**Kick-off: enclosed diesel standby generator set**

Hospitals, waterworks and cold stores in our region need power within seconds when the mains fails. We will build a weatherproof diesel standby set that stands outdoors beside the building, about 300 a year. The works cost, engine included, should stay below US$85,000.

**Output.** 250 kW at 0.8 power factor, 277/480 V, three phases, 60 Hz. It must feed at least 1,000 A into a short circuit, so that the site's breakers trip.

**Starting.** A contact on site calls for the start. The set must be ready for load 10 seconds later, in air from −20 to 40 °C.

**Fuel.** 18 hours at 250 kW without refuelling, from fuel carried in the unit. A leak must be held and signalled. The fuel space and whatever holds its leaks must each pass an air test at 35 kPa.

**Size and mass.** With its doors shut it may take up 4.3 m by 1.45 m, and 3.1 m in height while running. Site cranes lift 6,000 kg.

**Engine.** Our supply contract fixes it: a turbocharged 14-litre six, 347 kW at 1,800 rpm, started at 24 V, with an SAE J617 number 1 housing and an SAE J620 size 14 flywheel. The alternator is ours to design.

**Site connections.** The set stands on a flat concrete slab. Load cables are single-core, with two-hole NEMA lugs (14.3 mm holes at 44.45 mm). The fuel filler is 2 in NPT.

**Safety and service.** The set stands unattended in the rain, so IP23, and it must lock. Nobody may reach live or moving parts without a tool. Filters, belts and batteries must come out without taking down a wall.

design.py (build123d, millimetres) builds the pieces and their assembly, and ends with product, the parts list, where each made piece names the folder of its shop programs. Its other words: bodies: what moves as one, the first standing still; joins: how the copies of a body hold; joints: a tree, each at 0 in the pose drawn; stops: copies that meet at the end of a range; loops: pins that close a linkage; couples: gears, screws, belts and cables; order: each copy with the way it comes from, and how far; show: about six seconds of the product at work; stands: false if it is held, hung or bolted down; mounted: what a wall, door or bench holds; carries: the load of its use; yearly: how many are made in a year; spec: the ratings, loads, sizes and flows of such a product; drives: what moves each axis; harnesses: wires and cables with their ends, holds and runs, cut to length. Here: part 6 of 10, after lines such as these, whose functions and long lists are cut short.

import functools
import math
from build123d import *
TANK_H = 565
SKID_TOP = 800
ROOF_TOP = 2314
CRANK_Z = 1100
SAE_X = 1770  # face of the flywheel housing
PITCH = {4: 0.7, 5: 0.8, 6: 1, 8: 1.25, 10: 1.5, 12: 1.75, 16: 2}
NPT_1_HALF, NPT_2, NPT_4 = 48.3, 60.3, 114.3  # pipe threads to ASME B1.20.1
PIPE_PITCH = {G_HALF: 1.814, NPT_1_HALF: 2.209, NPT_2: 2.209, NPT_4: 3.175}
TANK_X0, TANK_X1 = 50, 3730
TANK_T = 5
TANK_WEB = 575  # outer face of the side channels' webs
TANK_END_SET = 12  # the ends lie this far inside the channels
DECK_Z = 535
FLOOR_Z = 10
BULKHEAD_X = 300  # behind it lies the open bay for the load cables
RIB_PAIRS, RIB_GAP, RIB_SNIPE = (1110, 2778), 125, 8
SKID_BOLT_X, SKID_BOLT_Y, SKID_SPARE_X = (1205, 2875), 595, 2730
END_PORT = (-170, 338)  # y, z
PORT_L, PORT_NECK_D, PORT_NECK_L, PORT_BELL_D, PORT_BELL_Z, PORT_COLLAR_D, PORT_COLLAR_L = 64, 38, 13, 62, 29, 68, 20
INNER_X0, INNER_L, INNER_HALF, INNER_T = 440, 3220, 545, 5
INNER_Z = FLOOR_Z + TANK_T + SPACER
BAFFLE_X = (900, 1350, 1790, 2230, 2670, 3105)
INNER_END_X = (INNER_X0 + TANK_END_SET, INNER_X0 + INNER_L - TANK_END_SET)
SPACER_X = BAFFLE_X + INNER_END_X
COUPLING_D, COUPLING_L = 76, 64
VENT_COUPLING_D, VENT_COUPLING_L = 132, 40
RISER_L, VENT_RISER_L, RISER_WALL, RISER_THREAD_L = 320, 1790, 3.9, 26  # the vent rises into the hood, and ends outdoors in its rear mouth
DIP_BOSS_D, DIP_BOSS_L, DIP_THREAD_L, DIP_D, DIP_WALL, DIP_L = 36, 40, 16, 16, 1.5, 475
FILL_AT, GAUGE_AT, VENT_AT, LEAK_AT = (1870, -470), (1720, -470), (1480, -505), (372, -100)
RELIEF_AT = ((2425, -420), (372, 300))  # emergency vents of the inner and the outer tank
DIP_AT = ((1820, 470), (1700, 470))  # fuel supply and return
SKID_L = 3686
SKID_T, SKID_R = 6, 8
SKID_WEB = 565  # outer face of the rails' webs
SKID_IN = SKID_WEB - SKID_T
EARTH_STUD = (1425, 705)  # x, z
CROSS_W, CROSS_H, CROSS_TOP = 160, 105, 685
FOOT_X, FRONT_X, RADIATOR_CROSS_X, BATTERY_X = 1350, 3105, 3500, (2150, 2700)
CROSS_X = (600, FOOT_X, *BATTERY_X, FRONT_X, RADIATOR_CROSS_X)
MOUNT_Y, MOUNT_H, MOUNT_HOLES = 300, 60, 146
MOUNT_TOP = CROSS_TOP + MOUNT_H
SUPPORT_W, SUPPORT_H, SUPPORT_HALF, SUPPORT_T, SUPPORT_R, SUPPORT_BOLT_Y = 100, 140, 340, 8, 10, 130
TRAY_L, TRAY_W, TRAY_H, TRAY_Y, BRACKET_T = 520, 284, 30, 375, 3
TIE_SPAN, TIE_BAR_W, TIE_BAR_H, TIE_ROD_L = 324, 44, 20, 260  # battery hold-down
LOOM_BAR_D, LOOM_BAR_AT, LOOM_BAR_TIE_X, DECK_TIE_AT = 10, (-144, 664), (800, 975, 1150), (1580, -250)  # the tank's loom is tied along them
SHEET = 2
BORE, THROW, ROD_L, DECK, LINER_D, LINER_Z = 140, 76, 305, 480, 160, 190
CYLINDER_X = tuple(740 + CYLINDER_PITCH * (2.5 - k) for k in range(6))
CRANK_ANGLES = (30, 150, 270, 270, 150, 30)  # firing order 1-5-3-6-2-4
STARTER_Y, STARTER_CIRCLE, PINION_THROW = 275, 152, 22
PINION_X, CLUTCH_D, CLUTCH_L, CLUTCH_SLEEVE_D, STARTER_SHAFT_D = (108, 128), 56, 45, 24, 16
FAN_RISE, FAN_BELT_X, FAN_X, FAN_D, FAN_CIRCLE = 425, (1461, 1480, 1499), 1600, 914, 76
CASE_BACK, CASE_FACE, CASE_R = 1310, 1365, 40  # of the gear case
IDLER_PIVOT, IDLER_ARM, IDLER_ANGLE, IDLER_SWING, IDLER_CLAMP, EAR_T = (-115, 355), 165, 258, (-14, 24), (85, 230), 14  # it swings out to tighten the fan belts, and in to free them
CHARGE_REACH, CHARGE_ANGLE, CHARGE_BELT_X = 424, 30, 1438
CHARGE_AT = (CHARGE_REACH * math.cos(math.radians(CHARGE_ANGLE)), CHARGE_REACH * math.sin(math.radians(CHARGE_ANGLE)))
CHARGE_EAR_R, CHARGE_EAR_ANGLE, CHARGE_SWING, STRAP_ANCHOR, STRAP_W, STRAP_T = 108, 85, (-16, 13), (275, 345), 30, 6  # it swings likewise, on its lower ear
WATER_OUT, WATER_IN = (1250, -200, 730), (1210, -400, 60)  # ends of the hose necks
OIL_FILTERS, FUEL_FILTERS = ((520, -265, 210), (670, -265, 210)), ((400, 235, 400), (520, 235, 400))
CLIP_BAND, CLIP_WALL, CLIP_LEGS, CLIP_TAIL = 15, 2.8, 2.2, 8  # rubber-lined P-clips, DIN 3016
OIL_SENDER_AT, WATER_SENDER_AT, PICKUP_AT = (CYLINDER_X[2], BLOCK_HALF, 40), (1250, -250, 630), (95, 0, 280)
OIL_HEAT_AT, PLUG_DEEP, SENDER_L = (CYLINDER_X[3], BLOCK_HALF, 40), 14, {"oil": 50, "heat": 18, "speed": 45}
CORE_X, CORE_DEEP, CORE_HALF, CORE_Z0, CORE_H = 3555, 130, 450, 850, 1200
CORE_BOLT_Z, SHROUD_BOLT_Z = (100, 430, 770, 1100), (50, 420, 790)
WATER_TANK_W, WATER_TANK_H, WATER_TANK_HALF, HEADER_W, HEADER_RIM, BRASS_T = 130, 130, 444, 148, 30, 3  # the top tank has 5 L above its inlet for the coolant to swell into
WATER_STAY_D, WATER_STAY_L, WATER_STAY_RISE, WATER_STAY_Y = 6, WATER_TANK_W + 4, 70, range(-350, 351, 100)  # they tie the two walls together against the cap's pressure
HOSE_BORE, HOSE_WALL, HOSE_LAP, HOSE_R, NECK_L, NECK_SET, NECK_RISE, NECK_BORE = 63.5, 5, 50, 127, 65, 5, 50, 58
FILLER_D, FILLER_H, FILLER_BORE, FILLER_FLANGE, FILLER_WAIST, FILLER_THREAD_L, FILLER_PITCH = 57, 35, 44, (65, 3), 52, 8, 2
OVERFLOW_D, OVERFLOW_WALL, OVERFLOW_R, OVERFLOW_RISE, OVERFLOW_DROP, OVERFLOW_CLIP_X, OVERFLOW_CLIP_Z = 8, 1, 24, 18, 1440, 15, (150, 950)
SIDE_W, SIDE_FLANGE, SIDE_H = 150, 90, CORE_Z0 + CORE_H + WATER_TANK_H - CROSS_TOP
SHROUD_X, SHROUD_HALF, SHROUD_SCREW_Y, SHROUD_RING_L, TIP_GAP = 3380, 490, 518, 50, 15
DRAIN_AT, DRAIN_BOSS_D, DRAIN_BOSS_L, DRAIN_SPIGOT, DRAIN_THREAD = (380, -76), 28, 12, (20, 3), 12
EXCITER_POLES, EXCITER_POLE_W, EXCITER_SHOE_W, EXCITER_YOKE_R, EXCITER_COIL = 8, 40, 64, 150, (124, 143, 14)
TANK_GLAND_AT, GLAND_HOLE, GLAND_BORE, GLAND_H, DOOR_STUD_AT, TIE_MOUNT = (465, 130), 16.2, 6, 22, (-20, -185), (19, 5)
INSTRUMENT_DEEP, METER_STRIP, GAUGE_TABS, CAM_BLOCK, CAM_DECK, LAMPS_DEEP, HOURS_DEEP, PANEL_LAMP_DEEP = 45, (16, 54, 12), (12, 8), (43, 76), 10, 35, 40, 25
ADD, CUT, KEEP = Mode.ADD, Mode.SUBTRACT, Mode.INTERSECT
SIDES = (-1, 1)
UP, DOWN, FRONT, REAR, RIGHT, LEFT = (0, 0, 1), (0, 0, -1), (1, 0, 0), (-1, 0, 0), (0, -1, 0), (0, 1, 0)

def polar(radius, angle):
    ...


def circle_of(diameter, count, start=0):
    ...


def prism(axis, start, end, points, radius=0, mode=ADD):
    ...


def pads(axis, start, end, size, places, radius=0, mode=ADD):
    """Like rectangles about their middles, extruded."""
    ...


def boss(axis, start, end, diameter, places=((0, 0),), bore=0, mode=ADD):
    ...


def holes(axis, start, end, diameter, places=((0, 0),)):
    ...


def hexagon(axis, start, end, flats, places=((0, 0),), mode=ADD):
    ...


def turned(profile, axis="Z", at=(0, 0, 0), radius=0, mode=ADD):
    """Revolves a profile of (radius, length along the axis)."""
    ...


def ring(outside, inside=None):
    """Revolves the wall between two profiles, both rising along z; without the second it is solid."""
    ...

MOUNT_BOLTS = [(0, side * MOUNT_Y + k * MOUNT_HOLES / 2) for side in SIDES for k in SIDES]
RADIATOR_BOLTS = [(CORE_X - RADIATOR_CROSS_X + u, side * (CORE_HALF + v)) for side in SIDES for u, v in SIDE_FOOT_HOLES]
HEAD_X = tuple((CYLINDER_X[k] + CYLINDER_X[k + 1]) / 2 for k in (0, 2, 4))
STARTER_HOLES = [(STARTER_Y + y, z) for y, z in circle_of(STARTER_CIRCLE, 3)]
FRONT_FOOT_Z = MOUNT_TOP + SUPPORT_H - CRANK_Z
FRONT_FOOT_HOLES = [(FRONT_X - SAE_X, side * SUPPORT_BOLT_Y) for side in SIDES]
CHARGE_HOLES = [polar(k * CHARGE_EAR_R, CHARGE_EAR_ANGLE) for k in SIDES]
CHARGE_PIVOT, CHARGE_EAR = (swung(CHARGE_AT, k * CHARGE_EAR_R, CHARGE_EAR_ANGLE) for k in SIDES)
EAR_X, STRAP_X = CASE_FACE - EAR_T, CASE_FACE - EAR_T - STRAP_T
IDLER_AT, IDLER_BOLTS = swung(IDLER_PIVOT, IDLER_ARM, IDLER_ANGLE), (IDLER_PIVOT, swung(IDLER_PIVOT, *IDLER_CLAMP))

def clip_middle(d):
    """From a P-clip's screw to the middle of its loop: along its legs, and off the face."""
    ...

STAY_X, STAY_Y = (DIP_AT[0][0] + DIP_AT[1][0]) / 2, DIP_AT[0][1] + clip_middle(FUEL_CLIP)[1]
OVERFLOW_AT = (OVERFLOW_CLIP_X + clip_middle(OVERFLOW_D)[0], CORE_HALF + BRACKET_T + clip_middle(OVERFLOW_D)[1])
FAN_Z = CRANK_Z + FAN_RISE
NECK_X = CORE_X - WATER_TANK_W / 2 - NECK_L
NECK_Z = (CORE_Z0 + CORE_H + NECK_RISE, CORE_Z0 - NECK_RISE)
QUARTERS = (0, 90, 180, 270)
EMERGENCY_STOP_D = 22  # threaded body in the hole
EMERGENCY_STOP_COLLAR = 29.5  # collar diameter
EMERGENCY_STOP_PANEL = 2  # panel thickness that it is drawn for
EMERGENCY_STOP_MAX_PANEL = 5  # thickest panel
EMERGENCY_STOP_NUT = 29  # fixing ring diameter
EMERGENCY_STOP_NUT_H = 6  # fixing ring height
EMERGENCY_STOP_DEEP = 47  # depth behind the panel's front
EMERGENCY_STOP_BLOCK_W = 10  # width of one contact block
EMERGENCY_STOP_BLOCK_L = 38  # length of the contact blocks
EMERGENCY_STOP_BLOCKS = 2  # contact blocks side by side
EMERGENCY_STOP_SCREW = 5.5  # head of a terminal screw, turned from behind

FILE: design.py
def make_emergency_stop_nut():
    with BuildPart() as nut:
        with Locations((0, 0, -EMERGENCY_STOP_PANEL - EMERGENCY_STOP_NUT_H / 2)):
            Cylinder(EMERGENCY_STOP_NUT / 2, EMERGENCY_STOP_NUT_H)
            with PolarLocations(EMERGENCY_STOP_NUT / 2, 12):
                Cylinder(0.05 * EMERGENCY_STOP_NUT, EMERGENCY_STOP_NUT_H, mode=Mode.SUBTRACT)
            Cylinder(EMERGENCY_STOP_D / 2, EMERGENCY_STOP_NUT_H, mode=Mode.SUBTRACT)
    return nut.part


def make_emergency_stop_contacts():
    top = -EMERGENCY_STOP_MAX_PANEL - EMERGENCY_STOP_NUT_H - 2
    with BuildPart() as contacts:
        with Locations((0, 0, top - 3)):
            Box(EMERGENCY_STOP_COLLAR, EMERGENCY_STOP_COLLAR, 6)  # coupling on the body's end
        fillet(contacts.edges().filter_by(Axis.Z), 2)
        with Locations((0, 0, (top - 6 - EMERGENCY_STOP_DEEP) / 2)):
            with GridLocations(EMERGENCY_STOP_BLOCK_W, 0, EMERGENCY_STOP_BLOCKS, 1):
                Box(EMERGENCY_STOP_BLOCK_W - 0.3, EMERGENCY_STOP_BLOCK_L, EMERGENCY_STOP_DEEP + top - 6)
        with GridLocations(EMERGENCY_STOP_BLOCK_W, EMERGENCY_STOP_BLOCK_L, EMERGENCY_STOP_BLOCKS, 2):
            with Locations((0, 0, 8 - EMERGENCY_STOP_DEEP)):
                Box(4.5, 12, 4.5, mode=Mode.SUBTRACT)  # the wire goes in at the block's end
        with GridLocations(EMERGENCY_STOP_BLOCK_W, EMERGENCY_STOP_BLOCK_L - 10, EMERGENCY_STOP_BLOCKS, 2):
            with Locations((0, 0, -EMERGENCY_STOP_DEEP)):
                Cylinder(EMERGENCY_STOP_SCREW / 2 + 0.5, 6, mode=Mode.SUBTRACT)
            with Locations((0, 0, 2.2 - EMERGENCY_STOP_DEEP)):
                Cylinder(EMERGENCY_STOP_SCREW / 2, 2.4)  # terminal screw, sunk
            with Locations((0, 0, 1 - EMERGENCY_STOP_DEEP)):
                Box(EMERGENCY_STOP_SCREW, 1, 1.6, mode=Mode.SUBTRACT)
    return contacts.part


SELECTOR_SWITCH_REACH = 14  # handle's length from the axis to its pointer end
SELECTOR_SWITCH_BEZEL = 30  # bezel diameter
SELECTOR_SWITCH_RIM = 9  # bezel height above the panel
SELECTOR_SWITCH_FACE = 23  # diameter of the turning part in the bezel
SELECTOR_SWITCH_TALL = 25  # highest point above the panel
SELECTOR_SWITCH_PANEL = 2  # panel thickness that the nut is drawn for
SELECTOR_SWITCH_BLOCKS = 2  # contact blocks: one in the middle, or two left and right of it
SELECTOR_SWITCH_DEPTH = 45  # depth behind the panel's front, without wires


def make_selector_switch_head():
    with BuildPart() as head:
        with Locations((0, 0, SELECTOR_SWITCH_RIM / 2)):
            Cylinder(SELECTOR_SWITCH_BEZEL / 2, SELECTOR_SWITCH_RIM)
        chamfer(head.edges().group_by(Axis.Z)[-1], 1.5)
        with Locations((0, 0, -8)):
            Cylinder(11, 16)  # M22 barrel through the panel
        with Locations((0, 11.5, -0.4 * SELECTOR_SWITCH_PANEL)):
            Box(3, 2.4, 0.8 * SELECTOR_SWITCH_PANEL)  # lug that sits in the hole's notch
        with Locations((0, 0, SELECTOR_SWITCH_RIM / 2 + 1)):
            Cylinder(SELECTOR_SWITCH_FACE / 2 + 0.15, SELECTOR_SWITCH_RIM - 2, mode=Mode.SUBTRACT)  # pocket for the turning part
        with Locations((0, 0, -9)):
            Cylinder(8, 14, mode=Mode.SUBTRACT)
        pads("Z", -14, -12, (1, 8), [(side * 11, 0) for side in SIDES], mode=CUT)  # notches for the carrier's catches
    return head.part


def make_selector_switch_nut():
    with BuildPart() as nut:
        with Locations((0, 0, -SELECTOR_SWITCH_PANEL - 2.5)):
            Cylinder(14.3, 5)
            Cylinder(11, 5, mode=Mode.SUBTRACT)
            with PolarLocations(14.6, 12):
                Cylinder(1.2, 5, mode=Mode.SUBTRACT)  # grips for the ring spanner
    return nut.part


def make_selector_switch_handle():
    with BuildPart() as handle:
        with Locations((0, 0, SELECTOR_SWITCH_RIM / 2 + 1.25)):
            Cylinder(SELECTOR_SWITCH_FACE / 2, SELECTOR_SWITCH_RIM - 1.5)
        with BuildSketch(Plane.XY.offset(SELECTOR_SWITCH_RIM + 0.3)):
            with Locations((0, (SELECTOR_SWITCH_REACH - 13) / 2)):
                RectangleRounded(8, SELECTOR_SWITCH_REACH + 13, 3.5)
        extrude(amount=SELECTOR_SWITCH_TALL - SELECTOR_SWITCH_RIM - 0.3, taper=3)
        fillet(handle.edges().group_by(Axis.Z)[-1], 0.8)
        with Locations((0, SELECTOR_SWITCH_REACH / 2 + 1, SELECTOR_SWITCH_TALL)):
            Box(1.6, SELECTOR_SWITCH_REACH - 5, 1, mode=Mode.SUBTRACT)  # white pointer line
    return handle.part


def contact_carrier():
    """It clips on the switch's barrel."""
    pads("Z", -20, -12, (30, 34), [(0, 0)])
    holes("Z", -16, -12, 22.1)
    pads("Z", -14, -12, (1, 8), [(side * 11, 0) for side in SIDES])


def make_cam_block():
    size, deep = CAM_BLOCK
    with BuildPart() as block:
        contact_carrier()
        pads("Z", -deep, -20, (size, size), [(0, 0)], 6)
        for side in SIDES:
            pads("Y", side * (size / 2 - 8), side * size / 2, (5, 5), [(0, -(deep + 20) / 2 + k * CAM_DECK) for k in range(-2, 3)], mode=CUT)  # wire entries of its five decks
    return block.part


def make_selector_switch_contacts():
    deep = SELECTOR_SWITCH_DEPTH - 20
    with BuildPart() as block:
        contact_carrier()
        with Locations((0, 0, -20 - deep / 2)):
            with GridLocations(20, 1, SELECTOR_SWITCH_BLOCKS, 1):  # three places, 10 apart; of two blocks the middle stays free
                Box(9.8, 40, deep)
        with Locations((0, 0, -SELECTOR_SWITCH_DEPTH)):
            with GridLocations(20, 30, SELECTOR_SWITCH_BLOCKS, 2):
                Cylinder(3.3, 8, mode=Mode.SUBTRACT)
        with Locations((0, 0, -SELECTOR_SWITCH_DEPTH + 3)):
            with GridLocations(20, 30, SELECTOR_SWITCH_BLOCKS, 2):
                Cylinder(2.9, 2)  # terminal screws
                with Locations((0, 0, -1)):
                    Box(5, 0.8, 1.2, mode=Mode.SUBTRACT)
        with Locations((0, 0, -SELECTOR_SWITCH_DEPTH + 8)):
            with GridLocations(20, 40, SELECTOR_SWITCH_BLOCKS, 2):
                Box(5, 8, 4, mode=Mode.SUBTRACT)  # wire entries
    return block.part


EXTERNAL_CIRCLIP_T = 2.5  # ring thickness
EXTERNAL_CIRCLIP_LUG = 8.1  # height of the lugs, across the ring
EXTERNAL_CIRCLIP_B = 6.6  # ring's width opposite the gap
EXTERNAL_CIRCLIP_HOLE = 3  # plier holes
EXTERNAL_CIRCLIP_WIDE = 6  # width of a lug, along the ring
EXTERNAL_CIRCLIP_GROOVE = 67  # groove diameter
EXTERNAL_CIRCLIP_GAP = 7.7  # gap between the lugs, fitted


def make_external_circlip_ring():
    inner = EXTERNAL_CIRCLIP_GROOVE / 2  # it sits on the groove's floor
    across = EXTERNAL_CIRCLIP_GAP / 2 + EXTERNAL_CIRCLIP_WIDE / 2  # from the middle to a plier hole
    with BuildPart() as clip:
        with BuildSketch() as flat:
            with Locations((0, 0.2 * EXTERNAL_CIRCLIP_B)):
                Circle(inner + 0.8 * EXTERNAL_CIRCLIP_B)  # off centre: the ring thins towards its lugs
            with Locations((-across, -0.6 * inner), (across, -0.6 * inner)):
                Rectangle(EXTERNAL_CIRCLIP_WIDE, inner + EXTERNAL_CIRCLIP_LUG, align=(Align.CENTER, Align.MAX))
            Circle(inner + EXTERNAL_CIRCLIP_LUG, mode=Mode.INTERSECT)
            Circle(inner, mode=Mode.SUBTRACT)
            Rectangle(EXTERNAL_CIRCLIP_GAP, inner + 2 * EXTERNAL_CIRCLIP_LUG, align=(Align.CENTER, Align.MAX), mode=Mode.SUBTRACT)
            fillet(flat.vertices(), 0.15 * EXTERNAL_CIRCLIP_B)
            down = math.sqrt((inner + EXTERNAL_CIRCLIP_LUG - EXTERNAL_CIRCLIP_HOLE) ** 2 - across**2)
            with Locations((-across, -down), (across, -down)):
                Circle(EXTERNAL_CIRCLIP_HOLE / 2, mode=Mode.SUBTRACT)  # for the pliers
        extrude(amount=EXTERNAL_CIRCLIP_T)
    return clip.part


# Fasteners
FLANGE_HEADS = {6: (10, 6.6, 14.2, 1.1), 8: (13, 8.1, 18, 1.2), 10: (15, 9.2, 22.3, 1.5), 12: (16, 11.5, 26.6, 1.8), 16: (21, 14.4, 35, 2.4)}  # DIN 6921: flats, height, flange, edge
FLANGE_NUTS = {5: (8, 5, 11.8, 1), 8: (13, 8, 17.9, 1.2), 10: (15, 10, 21.8, 1.5), 12: (18, 12, 26, 1.8)}  # DIN 6923
WING_NUT = (26, 13, 11, 8, 6.5, 2.3)  # DIN 315, M5: span, height, the boss at its seat and its nose, its height, and the wings' thickness


def flanged_hexagon(flats, high, flange, edge):
    hexagon("Z", 0, high, flats)
    turned([(0, 0), (flange / 2, 0), (flange / 2, edge), (0.49 * flats, edge + 0.22 * (flange - flats)), (0, edge + 0.22 * (flange - flats))])


def shank(d, length, tip=0.6, point=0.6):
    turned([(0, 0), (d / 2, 0), (d / 2, point - length), (d / 2 - tip, -length), (0, -length)])


@functools.cache
def flange_bolt(d, length):
    with BuildPart() as bolt:
        flanged_hexagon(*FLANGE_HEADS[d])
        shank(d, length, 0.7 * PITCH[d], PITCH[d])
    return bolt.part


def flange_nut(d):
    with BuildPart() as nut:
        flanged_hexagon(*FLANGE_NUTS[d])
        holes("Z", 0, d, d)
    return nut.part


def hex_screw(d, length, flats, high):
    with BuildPart() as screw:
        hexagon("Z", 0, high, flats)
        shank(d, length)
    return screw.part


def socket_screw(d, length):
    head, key = {5: (8.5, 4), 6: (10, 5), 8: (13, 6)}[d]
    with BuildPart() as screw:
        boss("Z", 0, d, head)
        hexagon("Z", 0.45 * d, d, key, mode=CUT)
        shank(d, length)
    return screw.part


def pan_screw(d, length, head, high, **point):
    with BuildPart() as screw:
        turned([(0, 0), (head / 2, 0), (head / 2, high / 2), (0.32 * head, high), (0, high)])
        for size in ((0.5 * head, 1), (1, 0.5 * head)):
            pads("Z", 0.45 * high, high, size, [(0, 0)], mode=CUT)
        shank(d, length, **point)
    return screw.part


def make_wing_nut():
    span, high, seat, nose, deep, wing = WING_NUT
    with BuildPart() as nut:
        for side in SIDES:
            prism("Y", -wing / 2, wing / 2, [(0, 1), (side * seat / 2, 1), (side * span / 2, high / 2), (side * span / 2, high, 3), (side * seat / 2, high, 2), (0, 2)][::side])
        ring([(seat / 2, 0), (nose / 2, deep)])
        holes("Z", 0, high, 5)
    return nut.part


def make_tie_rod():
    with BuildPart() as rod:
        shank(8, TIE_ROD_L)
    return rod.part


# Where the copies stand, what joins them, and the order in which they go together
PLACES, JOINS, BODIES, JOINTS, STOPS, LOOPS, ORDER = {}, [], {"frame": []}, [], [], [], []
HERE, ABOUT = Location(), Rot(0, 0, 180)


def place(piece, *spots):
    """Sets copies of a piece, and gives their names."""
    known = PLACES.setdefault(piece, [])
    known += spots
    return [f"{piece}-{k + 1}" for k in range(len(known) - len(spots), len(known))]


def facing(origin, out, x=None):
    return Plane(origin=origin, z_dir=out, x_dir=x or (UP if abs(out[2]) < 0.5 else FRONT)).location


def pattern(piece, frame, points, out):
    return place(piece, *[frame * facing(p, out) for p in points])


def point(frame, at=(0, 0, 0)):
    return [round(v, 4) for v in (frame * Pos(*at)).position]


def way(frame, along=UP):
    return [round(v, 6) + 0.0 for v in (frame * Pos(*along)).position - frame.position]


def spot(copy):
    piece, _, number = copy.rpartition("-")
    return PLACES[piece][int(number) - 1]


def join(kind, firsts, seconds):
    JOINS.extend([a, b, kind] for a in firsts for b in seconds)


def put(copies, source=None, travel=0, **how):
    return {"put": list(copies), **({"from": list(source), "travel": travel} if source else {}), **how}


def axial(copies, travel=40, onward=None):
    """Steps that bring each copy in along its own axis. Where that is not all, onward gives the rest of the way from its place."""
    ways = {}
    for copy in copies:
        ways.setdefault((tuple(way(spot(copy))), onward(spot(copy).position) if onward else ()), []).append(copy)
    return [put(alike, path=[scaled(source, travel), *rest]) if rest else put(alike, source, travel) for (source, rest), alike in ways.items()]


def scaled(direction, length):
    return tuple(round(length * v, 4) for v in direction)


def sideways(out, up=0):
    """Away from the middle of the machine, then upward."""
    return lambda at: ((0, out if at.Y > 0 else -out, 0), *([(0, 0, up)] if up else []))


def from_above(wall):
    """Off the inside of a wall, then out through the open roof."""
    return lambda at: (scaled(way(wall, LEFT), 60), scaled(UP, ROOF_TOP - SKID_TOP))


def group(name, steps, source=None, travel=0, **how):
    return [{"group": name, "steps": steps}, put(["@" + name], source, travel, **how)]


def joint(name, kind, on, copies, frame, at, axis, **how):
    BODIES[name] = list(copies)
    JOINTS.append({"name": name, "type": kind, "on": on, "moves": name, "at": point(frame, at), "axis": way(frame, axis), **how})


HARNESSES, HOLDS, ON_RAIL, POLE_AT = [], {}, {}, {}


def clip_steps(key, piece, d, seat, screw="Bolt M6x12", onward=None):
    """A P-clip for a loom. The seat's x points from the screw to the loop."""
    copy = place(piece, seat)
    HOLDS[key] = {"by": copy[0], "at": point(seat, (clip_middle(d)[0], 0, clip_middle(d)[1])), "along": way(seat, LEFT)}
    return axial(copy, 20, onward) + axial(place(screw, seat * Pos(0, 0, CLIP_LEGS)), 20, onward)


def clip(key, d, seat, screw="Bolt M6x12", onward=None):
    ORDER.extend(clip_steps(key, f"P-clip {d}", d, seat, screw, onward))


def gland(key, seat, wall, onward=None):
    body = place("Cable gland", seat)
    HOLDS[key] = {"by": body[0], "at": point(seat, (0, 0, GLAND_H / 4)), "along": way(seat)}
    return axial(body, 30) + axial(pattern("Gland nut", seat, [(0, 0, -wall)], DOWN), 20, onward)


def tie(key, copy, at, along):
    HOLDS[key] = {"tie": copy, "at": list(at), "along": list(along)}
    return key


def tie_mounts(host, frame, out, places):
    """Each place gives a point on the host's face, the way that the loom runs there, and its diameter."""
    mounts = []
    for key, (at, along, d) in places.items():
        seat = frame * facing(at, out, tuple(Vector(along).cross(Vector(out))))
        mounts += place("Tie mount", seat)
        tie(key, mounts[-1], point(seat, (0, 0, TIE_MOUNT[1] + d / 2)), way(seat, LEFT))
    join("glue", mounts, host)
    return mounts


SKID_BOLTS = [[(x, side * SKID_BOLT_Y) for x in SKID_BOLT_X] for side in SIDES]


def lay_tank():
    right, left = place("Tank side right", HERE), place("Tank side left", HERE)
    floor, deck = place("Tank floor", Pos(0, 0, FLOOR_Z)), place("Tank deck", Pos(0, 0, DECK_Z))
    bulkhead = place("Tank bulkhead", Pos(BULKHEAD_X, 0, 0))
    front, rear = place("Tank front end", Pos(TANK_X1 - TANK_END_SET, 0, 0)), place("Tank rear end", Pos(TANK_X0 + TANK_END_SET, 0, 0) * ABOUT)
    rib_x = [TANK_X0 + TANK_T / 2, *(x + k * RIB_GAP / 2 for x in RIB_PAIRS for k in SIDES), TANK_X1 - TANK_T / 2]
    ribs = [place("Tank rib", *[Pos(x, side * TANK_WEB, TANK_T) * turn for x in rib_x]) for side, turn in ((-1, ABOUT), (1, HERE))]
    nuts = [pattern("Weld nut", HERE, [(*p, TANK_H - TANK_T) for p in row], DOWN) for row in SKID_BOLTS]
    shell = place("Inner tank", Pos(INNER_X0, 0, INNER_Z))
    ends = place("Inner tank end", *[Pos(x, 0, INNER_Z) for x in INNER_END_X])
    baffles = place("Tank baffle", *[Pos(x, 0, INNER_Z) for x in BAFFLE_X])
    spacers = place("Tank spacer", *[Pos(x, 0, FLOOR_Z + TANK_T) for x in SPACER_X])
    on_deck = lambda piece, places, rise=0: place(piece, *[Pos(x, y, DECK_Z + rise) for x, y in places])
    bosses, dips = on_deck("Dip boss", DIP_AT), on_deck("Dip tube", DIP_AT, DIP_BOSS_L / 2 - DIP_L)
    ports = on_deck("Tank coupling", [GAUGE_AT, LEAK_AT, VENT_AT]) + on_deck("Vent coupling", RELIEF_AT) + on_deck("Tank riser", [FILL_AT])
    end_port = pattern("End port", HERE, [(TANK_X1 - TANK_END_SET, *END_PORT)], FRONT)
    plug = place("Tank plug", spot(end_port[0]) * Pos(0, 0, PORT_L))
    caps = on_deck("Fill cap", [FILL_AT], RISER_L) + on_deck("Emergency vent", RELIEF_AT, VENT_COUPLING_L)
    probes = on_deck("Fuel gauge", [GAUGE_AT], COUPLING_L) + on_deck("Leak switch", [LEAK_AT], COUPLING_L)
    join("weld", right + left, floor + deck + bulkhead + front + rear)
    join("weld", floor + deck, bulkhead + front)
    join("weld", ribs[0] + nuts[0], right)
    join("weld", ribs[1] + nuts[1], left)
    join("weld", ends + baffles + spacers, shell)
    join("weld", spacers, floor)  # slot welds, made from below and ground flush
    join("weld", shell + ends + baffles + ports + bosses, deck)
    join("weld", end_port, front)
    inner = [put(shell), put(baffles + ends, UP, 520), put(spacers, DOWN, 40), put(deck, UP, 40), put(ports, UP, 40)]
    for name, socket, dip in zip(("supply", "return"), bosses, dips):
        join("solder", [dip], [socket])  # silver brazed
        inner += group(name + " dip tube", [put([socket]), put([dip], DOWN, 40)], UP, 500)
    ORDER.extend([put(floor), put(right, RIGHT, 50), put(left, LEFT, 50), put(ribs[0], RIGHT, 80), put(ribs[1], LEFT, 80), put(nuts[0], RIGHT, 80), put(nuts[1], LEFT, 80),
                  put(bulkhead, UP, 600), put(front, FRONT, 80), put(rear, REAR, 80), *axial(end_port), *group("inner tank", inner, UP, 600), *axial(plug + caps), *axial(probes, 620),
                  *axial(tie_mounts(deck, HERE, UP, {"deck tie": ((*DECK_TIE_AT, DECK_Z), (1, -1, 0), 5)}))])
    joint("fill cap", "screw", "frame", caps[:1], spot(caps[0]), (0, 0, 0), UP, pitch=PIPE_PITCH[NPT_2], range=[0, 2880], comes_out=True)


def lay_skid():
    right, left = place("Skid rail right", Pos(0, 0, TANK_H)), place("Skid rail left", Pos(0, 0, TANK_H))
    ends = place("Skid end", Pos(SKID_L, 0, SKID_TOP), Pos(0, 0, SKID_TOP) * ABOUT)
    members = place("Crossmember", *[Pos(x, 0, CROSS_TOP) for x in CROSS_X])
    pans = place("Battery tray", *[Pos(x, TRAY_Y, CROSS_TOP) for x in BATTERY_X])
    stay, bar = place("Hose stay", Pos(STAY_X, 0, 0)), pattern("Loom bar", HERE, [(CROSS_X[0] + CROSS_W / 2, *LOOM_BAR_AT)], FRONT)
    join("weld", ends + members, right + left)
    join("weld", stay, left)
    join("weld", bar, members[:2])
    for pan, x in zip(pans, BATTERY_X):
        join("weld", [pan], [members[CROSS_X.index(x)]])
    bolts, nuts = pattern("Skid bolt", HERE, [(*p, TANK_H + SKID_T) for row in SKID_BOLTS for p in row], UP), []
    for side in SIDES:
        bolts += pattern("Bolt M12x30", HERE, [(EARTH_STUD[0], side * SKID_IN, EARTH_STUD[1])], (0, -side, 0))
        nuts += pattern("Nut M12", HERE, [(EARTH_STUD[0], side * SKID_WEB, EARTH_STUD[1])], (0, side, 0))
    mounts = place("Isolator", *[Pos(x, side * MOUNT_Y, CROSS_TOP) for x in (FOOT_X, FRONT_X) for side in SIDES])
    held = pattern("Bolt M10x20", HERE, [(x, y, CROSS_TOP + 6) for x in (FOOT_X, FRONT_X) for _, y in MOUNT_BOLTS], UP)
    ORDER.extend([*group("skid", [put(right), put(ends + members, LEFT, 50), put(left, LEFT, 50), put(pans + stay + bar, UP, 150)], UP, 400), *axial(bolts, 50), *axial(nuts, 40, sideways(150)), put(mounts, UP, 200), *axial(held)])


def lay_radiator():
    base = Pos(CORE_X, 0, CORE_Z0)
    core = place("Radiator core", base)
    steps = [put(core)]
    for name, z, turn, y, neck_z, source in (("Top tank", CORE_H, HERE, WATER_OUT[1], NECK_Z[0], UP), ("Bottom tank", 0, Rot(0, 180, 0), WATER_IN[1], NECK_Z[1], DOWN)):
        shell = place(name, base * Pos(0, 0, z))
        ends = place("Water tank end", *[base * Pos(0, 0, z) * turn * end * Pos(0, WATER_TANK_HALF, 0) for end in (ABOUT, HERE)])
        necks = pattern("Hose neck", HERE, [(NECK_X + NECK_L + NECK_SET, y, neck_z)], REAR)
        if source == UP:
            necks += place("Filler neck", base * facing((0, 0, z + WATER_TANK_H), UP, (*OVERFLOW_AT, 0)))
        else:
            necks += pattern("Drain boss", base, [(-WATER_TANK_W / 2, *DRAIN_AT)], REAR)
        stays = pattern("Water tank stay", spot(shell[0]), [(-WATER_STAY_L / 2, v, source[2] * WATER_STAY_RISE) for v in WATER_STAY_Y], FRONT)
        join("solder", ends + necks + stays, shell)  # silver brazed
        join("solder", ends + shell, core)  # soft soldered
        steps += group(name.lower(), [put(shell), put(ends[:1], RIGHT, 20), put(ends[1:], LEFT, 20), *axial(necks), *axial(stays, WATER_STAY_L + 10)], source, 40)
    right, left = place("Radiator side right", Pos(CORE_X, -CORE_HALF, CROSS_TOP)), place("Radiator side left", Pos(CORE_X, CORE_HALF, CROSS_TOP))
    bolts = [b for side in SIDES for b in pattern("Bolt M8x16", base, [(0, side * (CORE_HALF + BRACKET_T), z) for z in CORE_BOLT_Z], (0, side, 0))]
    shroud, ring = place("Fan shroud", Pos(SHROUD_X, 0, CORE_Z0)), pattern("Shroud ring", HERE, [(SHROUD_X + SHEET, 0, FAN_Z)], FRONT)
    screws = pattern("Bolt M8x16", base, [(-SIDE_W / 2 - SHEET, side * SHROUD_SCREW_Y, z) for side in SIDES for z in SHROUD_BOLT_Z], REAR)
    nuts = pattern("Nut M8", base, [(BRACKET_T - SIDE_W / 2, side * SHROUD_SCREW_Y, z) for side in SIDES for z in SHROUD_BOLT_Z], FRONT)
    cap = place("Radiator cap", base * Pos(0, 0, CORE_H + WATER_TANK_H + FILLER_H)) + place("Drain cock", spot("Drain boss-1") * Pos(0, 0, DRAIN_BOSS_L))
    join("weld", ring, shroud)
    steps += [put(right, RIGHT, 40), put(left, LEFT, 40), *axial(bolts), *group("shroud", [put(shroud), put(ring, FRONT, 120)], REAR, 40), *axial(screws + cap), *axial(nuts, 30, sideways(100))]
    overflow = place("Overflow pipe", spot("Filler neck-1") * Pos(math.hypot(*OVERFLOW_AT), 0, OVERFLOW_RISE) * ABOUT)
    clips = place(f"P-clip {OVERFLOW_D}", *[base * facing((OVERFLOW_CLIP_X, CORE_HALF + BRACKET_T, z), LEFT, FRONT) for z in OVERFLOW_CLIP_Z])
    join("solder", overflow, ["Filler neck-1"])
    steps += group("overflow", [put(overflow), put(clips, DOWN, OVERFLOW_DROP)], way(spot(overflow[0]), REAR), 40) + axial(place("Bolt M6x12", *[spot(c) * Pos(0, 0, CLIP_LEGS) for c in clips]))
    ORDER.extend([*group("radiator", steps, UP, 300), *axial(pattern("Bolt M10x20", HERE, [(RADIATOR_CROSS_X + x, y, CROSS_TOP + BRACKET_T) for x, y in RADIATOR_BOLTS], UP))])


ENGINE = Pos(SAE_X, 0, CRANK_Z)
ALTERNATOR = facing((SAE_X, 0, CRANK_Z), REAR, RIGHT)
ENGINE_FIXED = ("Engine block", "Flywheel housing", "Gear case", "Oil pan", "Exhaust manifold", "Turbocharger", "Aftercooler", "Fuel pump", "Fuel drain", "Water pump", "Thermostat housing")


def lay_engine():
    parts = [place(piece, ENGINE)[0] for piece in ENGINE_FIXED]
    parts += place("Cylinder liner", *[ENGINE * Pos(x, 0, LINER_Z) for x in CYLINDER_X])
    parts += place("Cylinder head", *[ENGINE * Pos(x, 0, DECK) for x in HEAD_X]) + place("Rocker cover", *[ENGINE * Pos(x, 0, DECK + 130) for x in HEAD_X])
    crank = [place(piece, ENGINE)[0] for piece in ("Crankshaft", "Flywheel", "Crank pulley")]
    joint("crank", "hinge", "frame", crank, ENGINE, (0, 0, 0), REAR)
    for k, (x, angle) in enumerate(zip(CYLINDER_X, CRANK_ANGLES), 1):
        y, z = polar(THROW, angle)
        pin = z + math.sqrt(ROD_L**2 - y**2)
        rod, piston = place("Connecting rod", ENGINE * Pos(x, y, z) * Rot(math.degrees(math.asin(y / ROD_L)), 0, 0)), place("Piston", ENGINE * Pos(x, 0, pin))
        joint(f"rod {k}", "hinge", "crank", rod, ENGINE, (x, y, z), FRONT)
        joint(f"piston {k}", "slide", "frame", piston, ENGINE, (x, 0, pin), UP, range=[round(ROD_L + end * THROW - pin, 2) for end in SIDES])
        LOOPS.append({"between": [f"rod {k}", f"piston {k}"], "at": point(ENGINE, (x, 0, pin)), "axis": FRONT})
        parts += rod + piston
    hub = place("Fan hub", ENGINE * Pos(0, 0, FAN_RISE))
    fan_face = ENGINE * facing((FAN_X, 0, FAN_RISE), FRONT, LEFT)
    fan, fan_bolts = place("Fan", fan_face), pattern("Bolt M10x25", fan_face, [(*p, 6) for p in circle_of(FAN_CIRCLE, 6)], UP)
    joint("fan", "hinge", "frame", hub + fan + fan_bolts, ENGINE, (FAN_BELT_X[1], 0, FAN_RISE), REAR)
    idler = place("Idler arm", ENGINE) + place("Idler pulley", ENGINE * Pos(0, *IDLER_AT))
    joint("idler", "hinge", "frame", idler[1:], ENGINE, (FAN_BELT_X[1], *IDLER_AT), REAR)
    thrown = ENGINE * Pos(-PINION_THROW, STARTER_Y, 0)
    motor, clutch, pinion = place("Starter", ENGINE * Pos(0, STARTER_Y, 0)), place("Starter clutch", thrown), place("Starter pinion", thrown)
    starter = motor + clutch + pinion
    joint("starter throw", "slide", "frame", clutch, thrown, (PINION_X[1] + CLUTCH_L / 2, 0, 0), REAR, range=[-PINION_THROW, 0])
    joint("starter pinion", "hinge", "starter throw", pinion, thrown, (sum(PINION_X) / 2, 0, 0), REAR)
    STOPS.extend({"joint": "starter throw", "at": end, "between": clutch + motor} for end in (-PINION_THROW, 0))
    charger = place("Charging alternator", ENGINE * Pos(0, *CHARGE_AT)) + place("Charging pulley", ENGINE * Pos(0, *CHARGE_AT))
    joint("charging pulley", "hinge", "frame", charger[1:], ENGINE, (1400, *CHARGE_AT), REAR)
    bolts = axial(pattern("Bolt M12x30", ENGINE, [(164, *p) for p in STARTER_HOLES], FRONT), 32, lambda at: ((0, 0, 60 if at.Z > CRANK_Z - 1 else -60), (0, 300, 0)))
    bolts += axial(pattern("Bolt M12x30", ENGINE, [(CASE_FACE + EAR_T, *p) for p in IDLER_BOLTS], FRONT), 35, sideways(300))
    strap = place("Charger strap", ENGINE * facing((STRAP_X, *STRAP_ANCHOR), FRONT, Vector(0, *CHARGE_EAR) - Vector(0, *STRAP_ANCHOR)))
    charging = [*axial(strap, 300), *axial(place("Bolt M12x30", spot(strap[0]) * Pos(0, 0, STRAP_T)), 300), put(charger, FRONT, 330), put(place("Charger guard", spot(charger[0])), FRONT, 300),
                *axial(pattern("Bolt M12x40", spot(charger[0]), [(CASE_FACE + SHEET, *p) for p in CHARGE_HOLES], FRONT), 300), *axial(pattern("Nut M12", ENGINE, [(STRAP_X, *CHARGE_EAR)], REAR), 30, sideways(200))]
    belts = place("Charging belt", ENGINE * facing((CHARGE_BELT_X, 0, 0), FRONT, LEFT)) + place("Fan belt", *[ENGINE * facing((x, 0, 0), FRONT, LEFT) for x in FAN_BELT_X])
    filters = pattern("Oil filter", ENGINE, OIL_FILTERS, UP) + pattern("Fuel filter", ENGINE, FUEL_FILTERS, UP)
    senders = pattern("Oil pressure sender", ENGINE, [OIL_SENDER_AT], LEFT) + pattern("Oil temperature sender", ENGINE, [OIL_HEAT_AT], LEFT)
    senders += pattern("Coolant sender", ENGINE, [WATER_SENDER_AT], RIGHT) + pattern("Speed pickup", ENGINE, [PICKUP_AT], UP)
    support = place("Engine support", Pos(FRONT_X, 0, MOUNT_TOP))
    feet = pattern("Bolt M16x40", ENGINE, [(*p, FRONT_FOOT_Z - SUPPORT_T) for p in FRONT_FOOT_HOLES], DOWN)
    return [put(parts + crank + hub + idler), *axial(filters, -30, sideways(300)), put(starter, path=[[75, 0, 0], [0, 300, 0]]), *charging, *bolts, *[put([belt], in_place="wound") for belt in belts],
            put(fan, FRONT, 60), *axial(fan_bolts + senders), put(support, DOWN, 200), *axial(feet, 45)]


# Pole by pole. Every second coil is wound the other way, so that in series, finish to start, they make north and south in turn.
FIELD_COILS, EXCITER_COILS = ([f"{pieces[k % 2]}-{k // 2 + 1}" for k in range(count)] for pieces, count in ((("Field coil", "Reverse field coil"), len(QUARTERS)), (("Exciter field coil", "Reverse exciter coil"), EXCITER_POLES)))


def alternate(coils, poles):
    return [place(coil.rpartition("-")[0], pole)[0] for coil, pole in zip(coils, poles)]
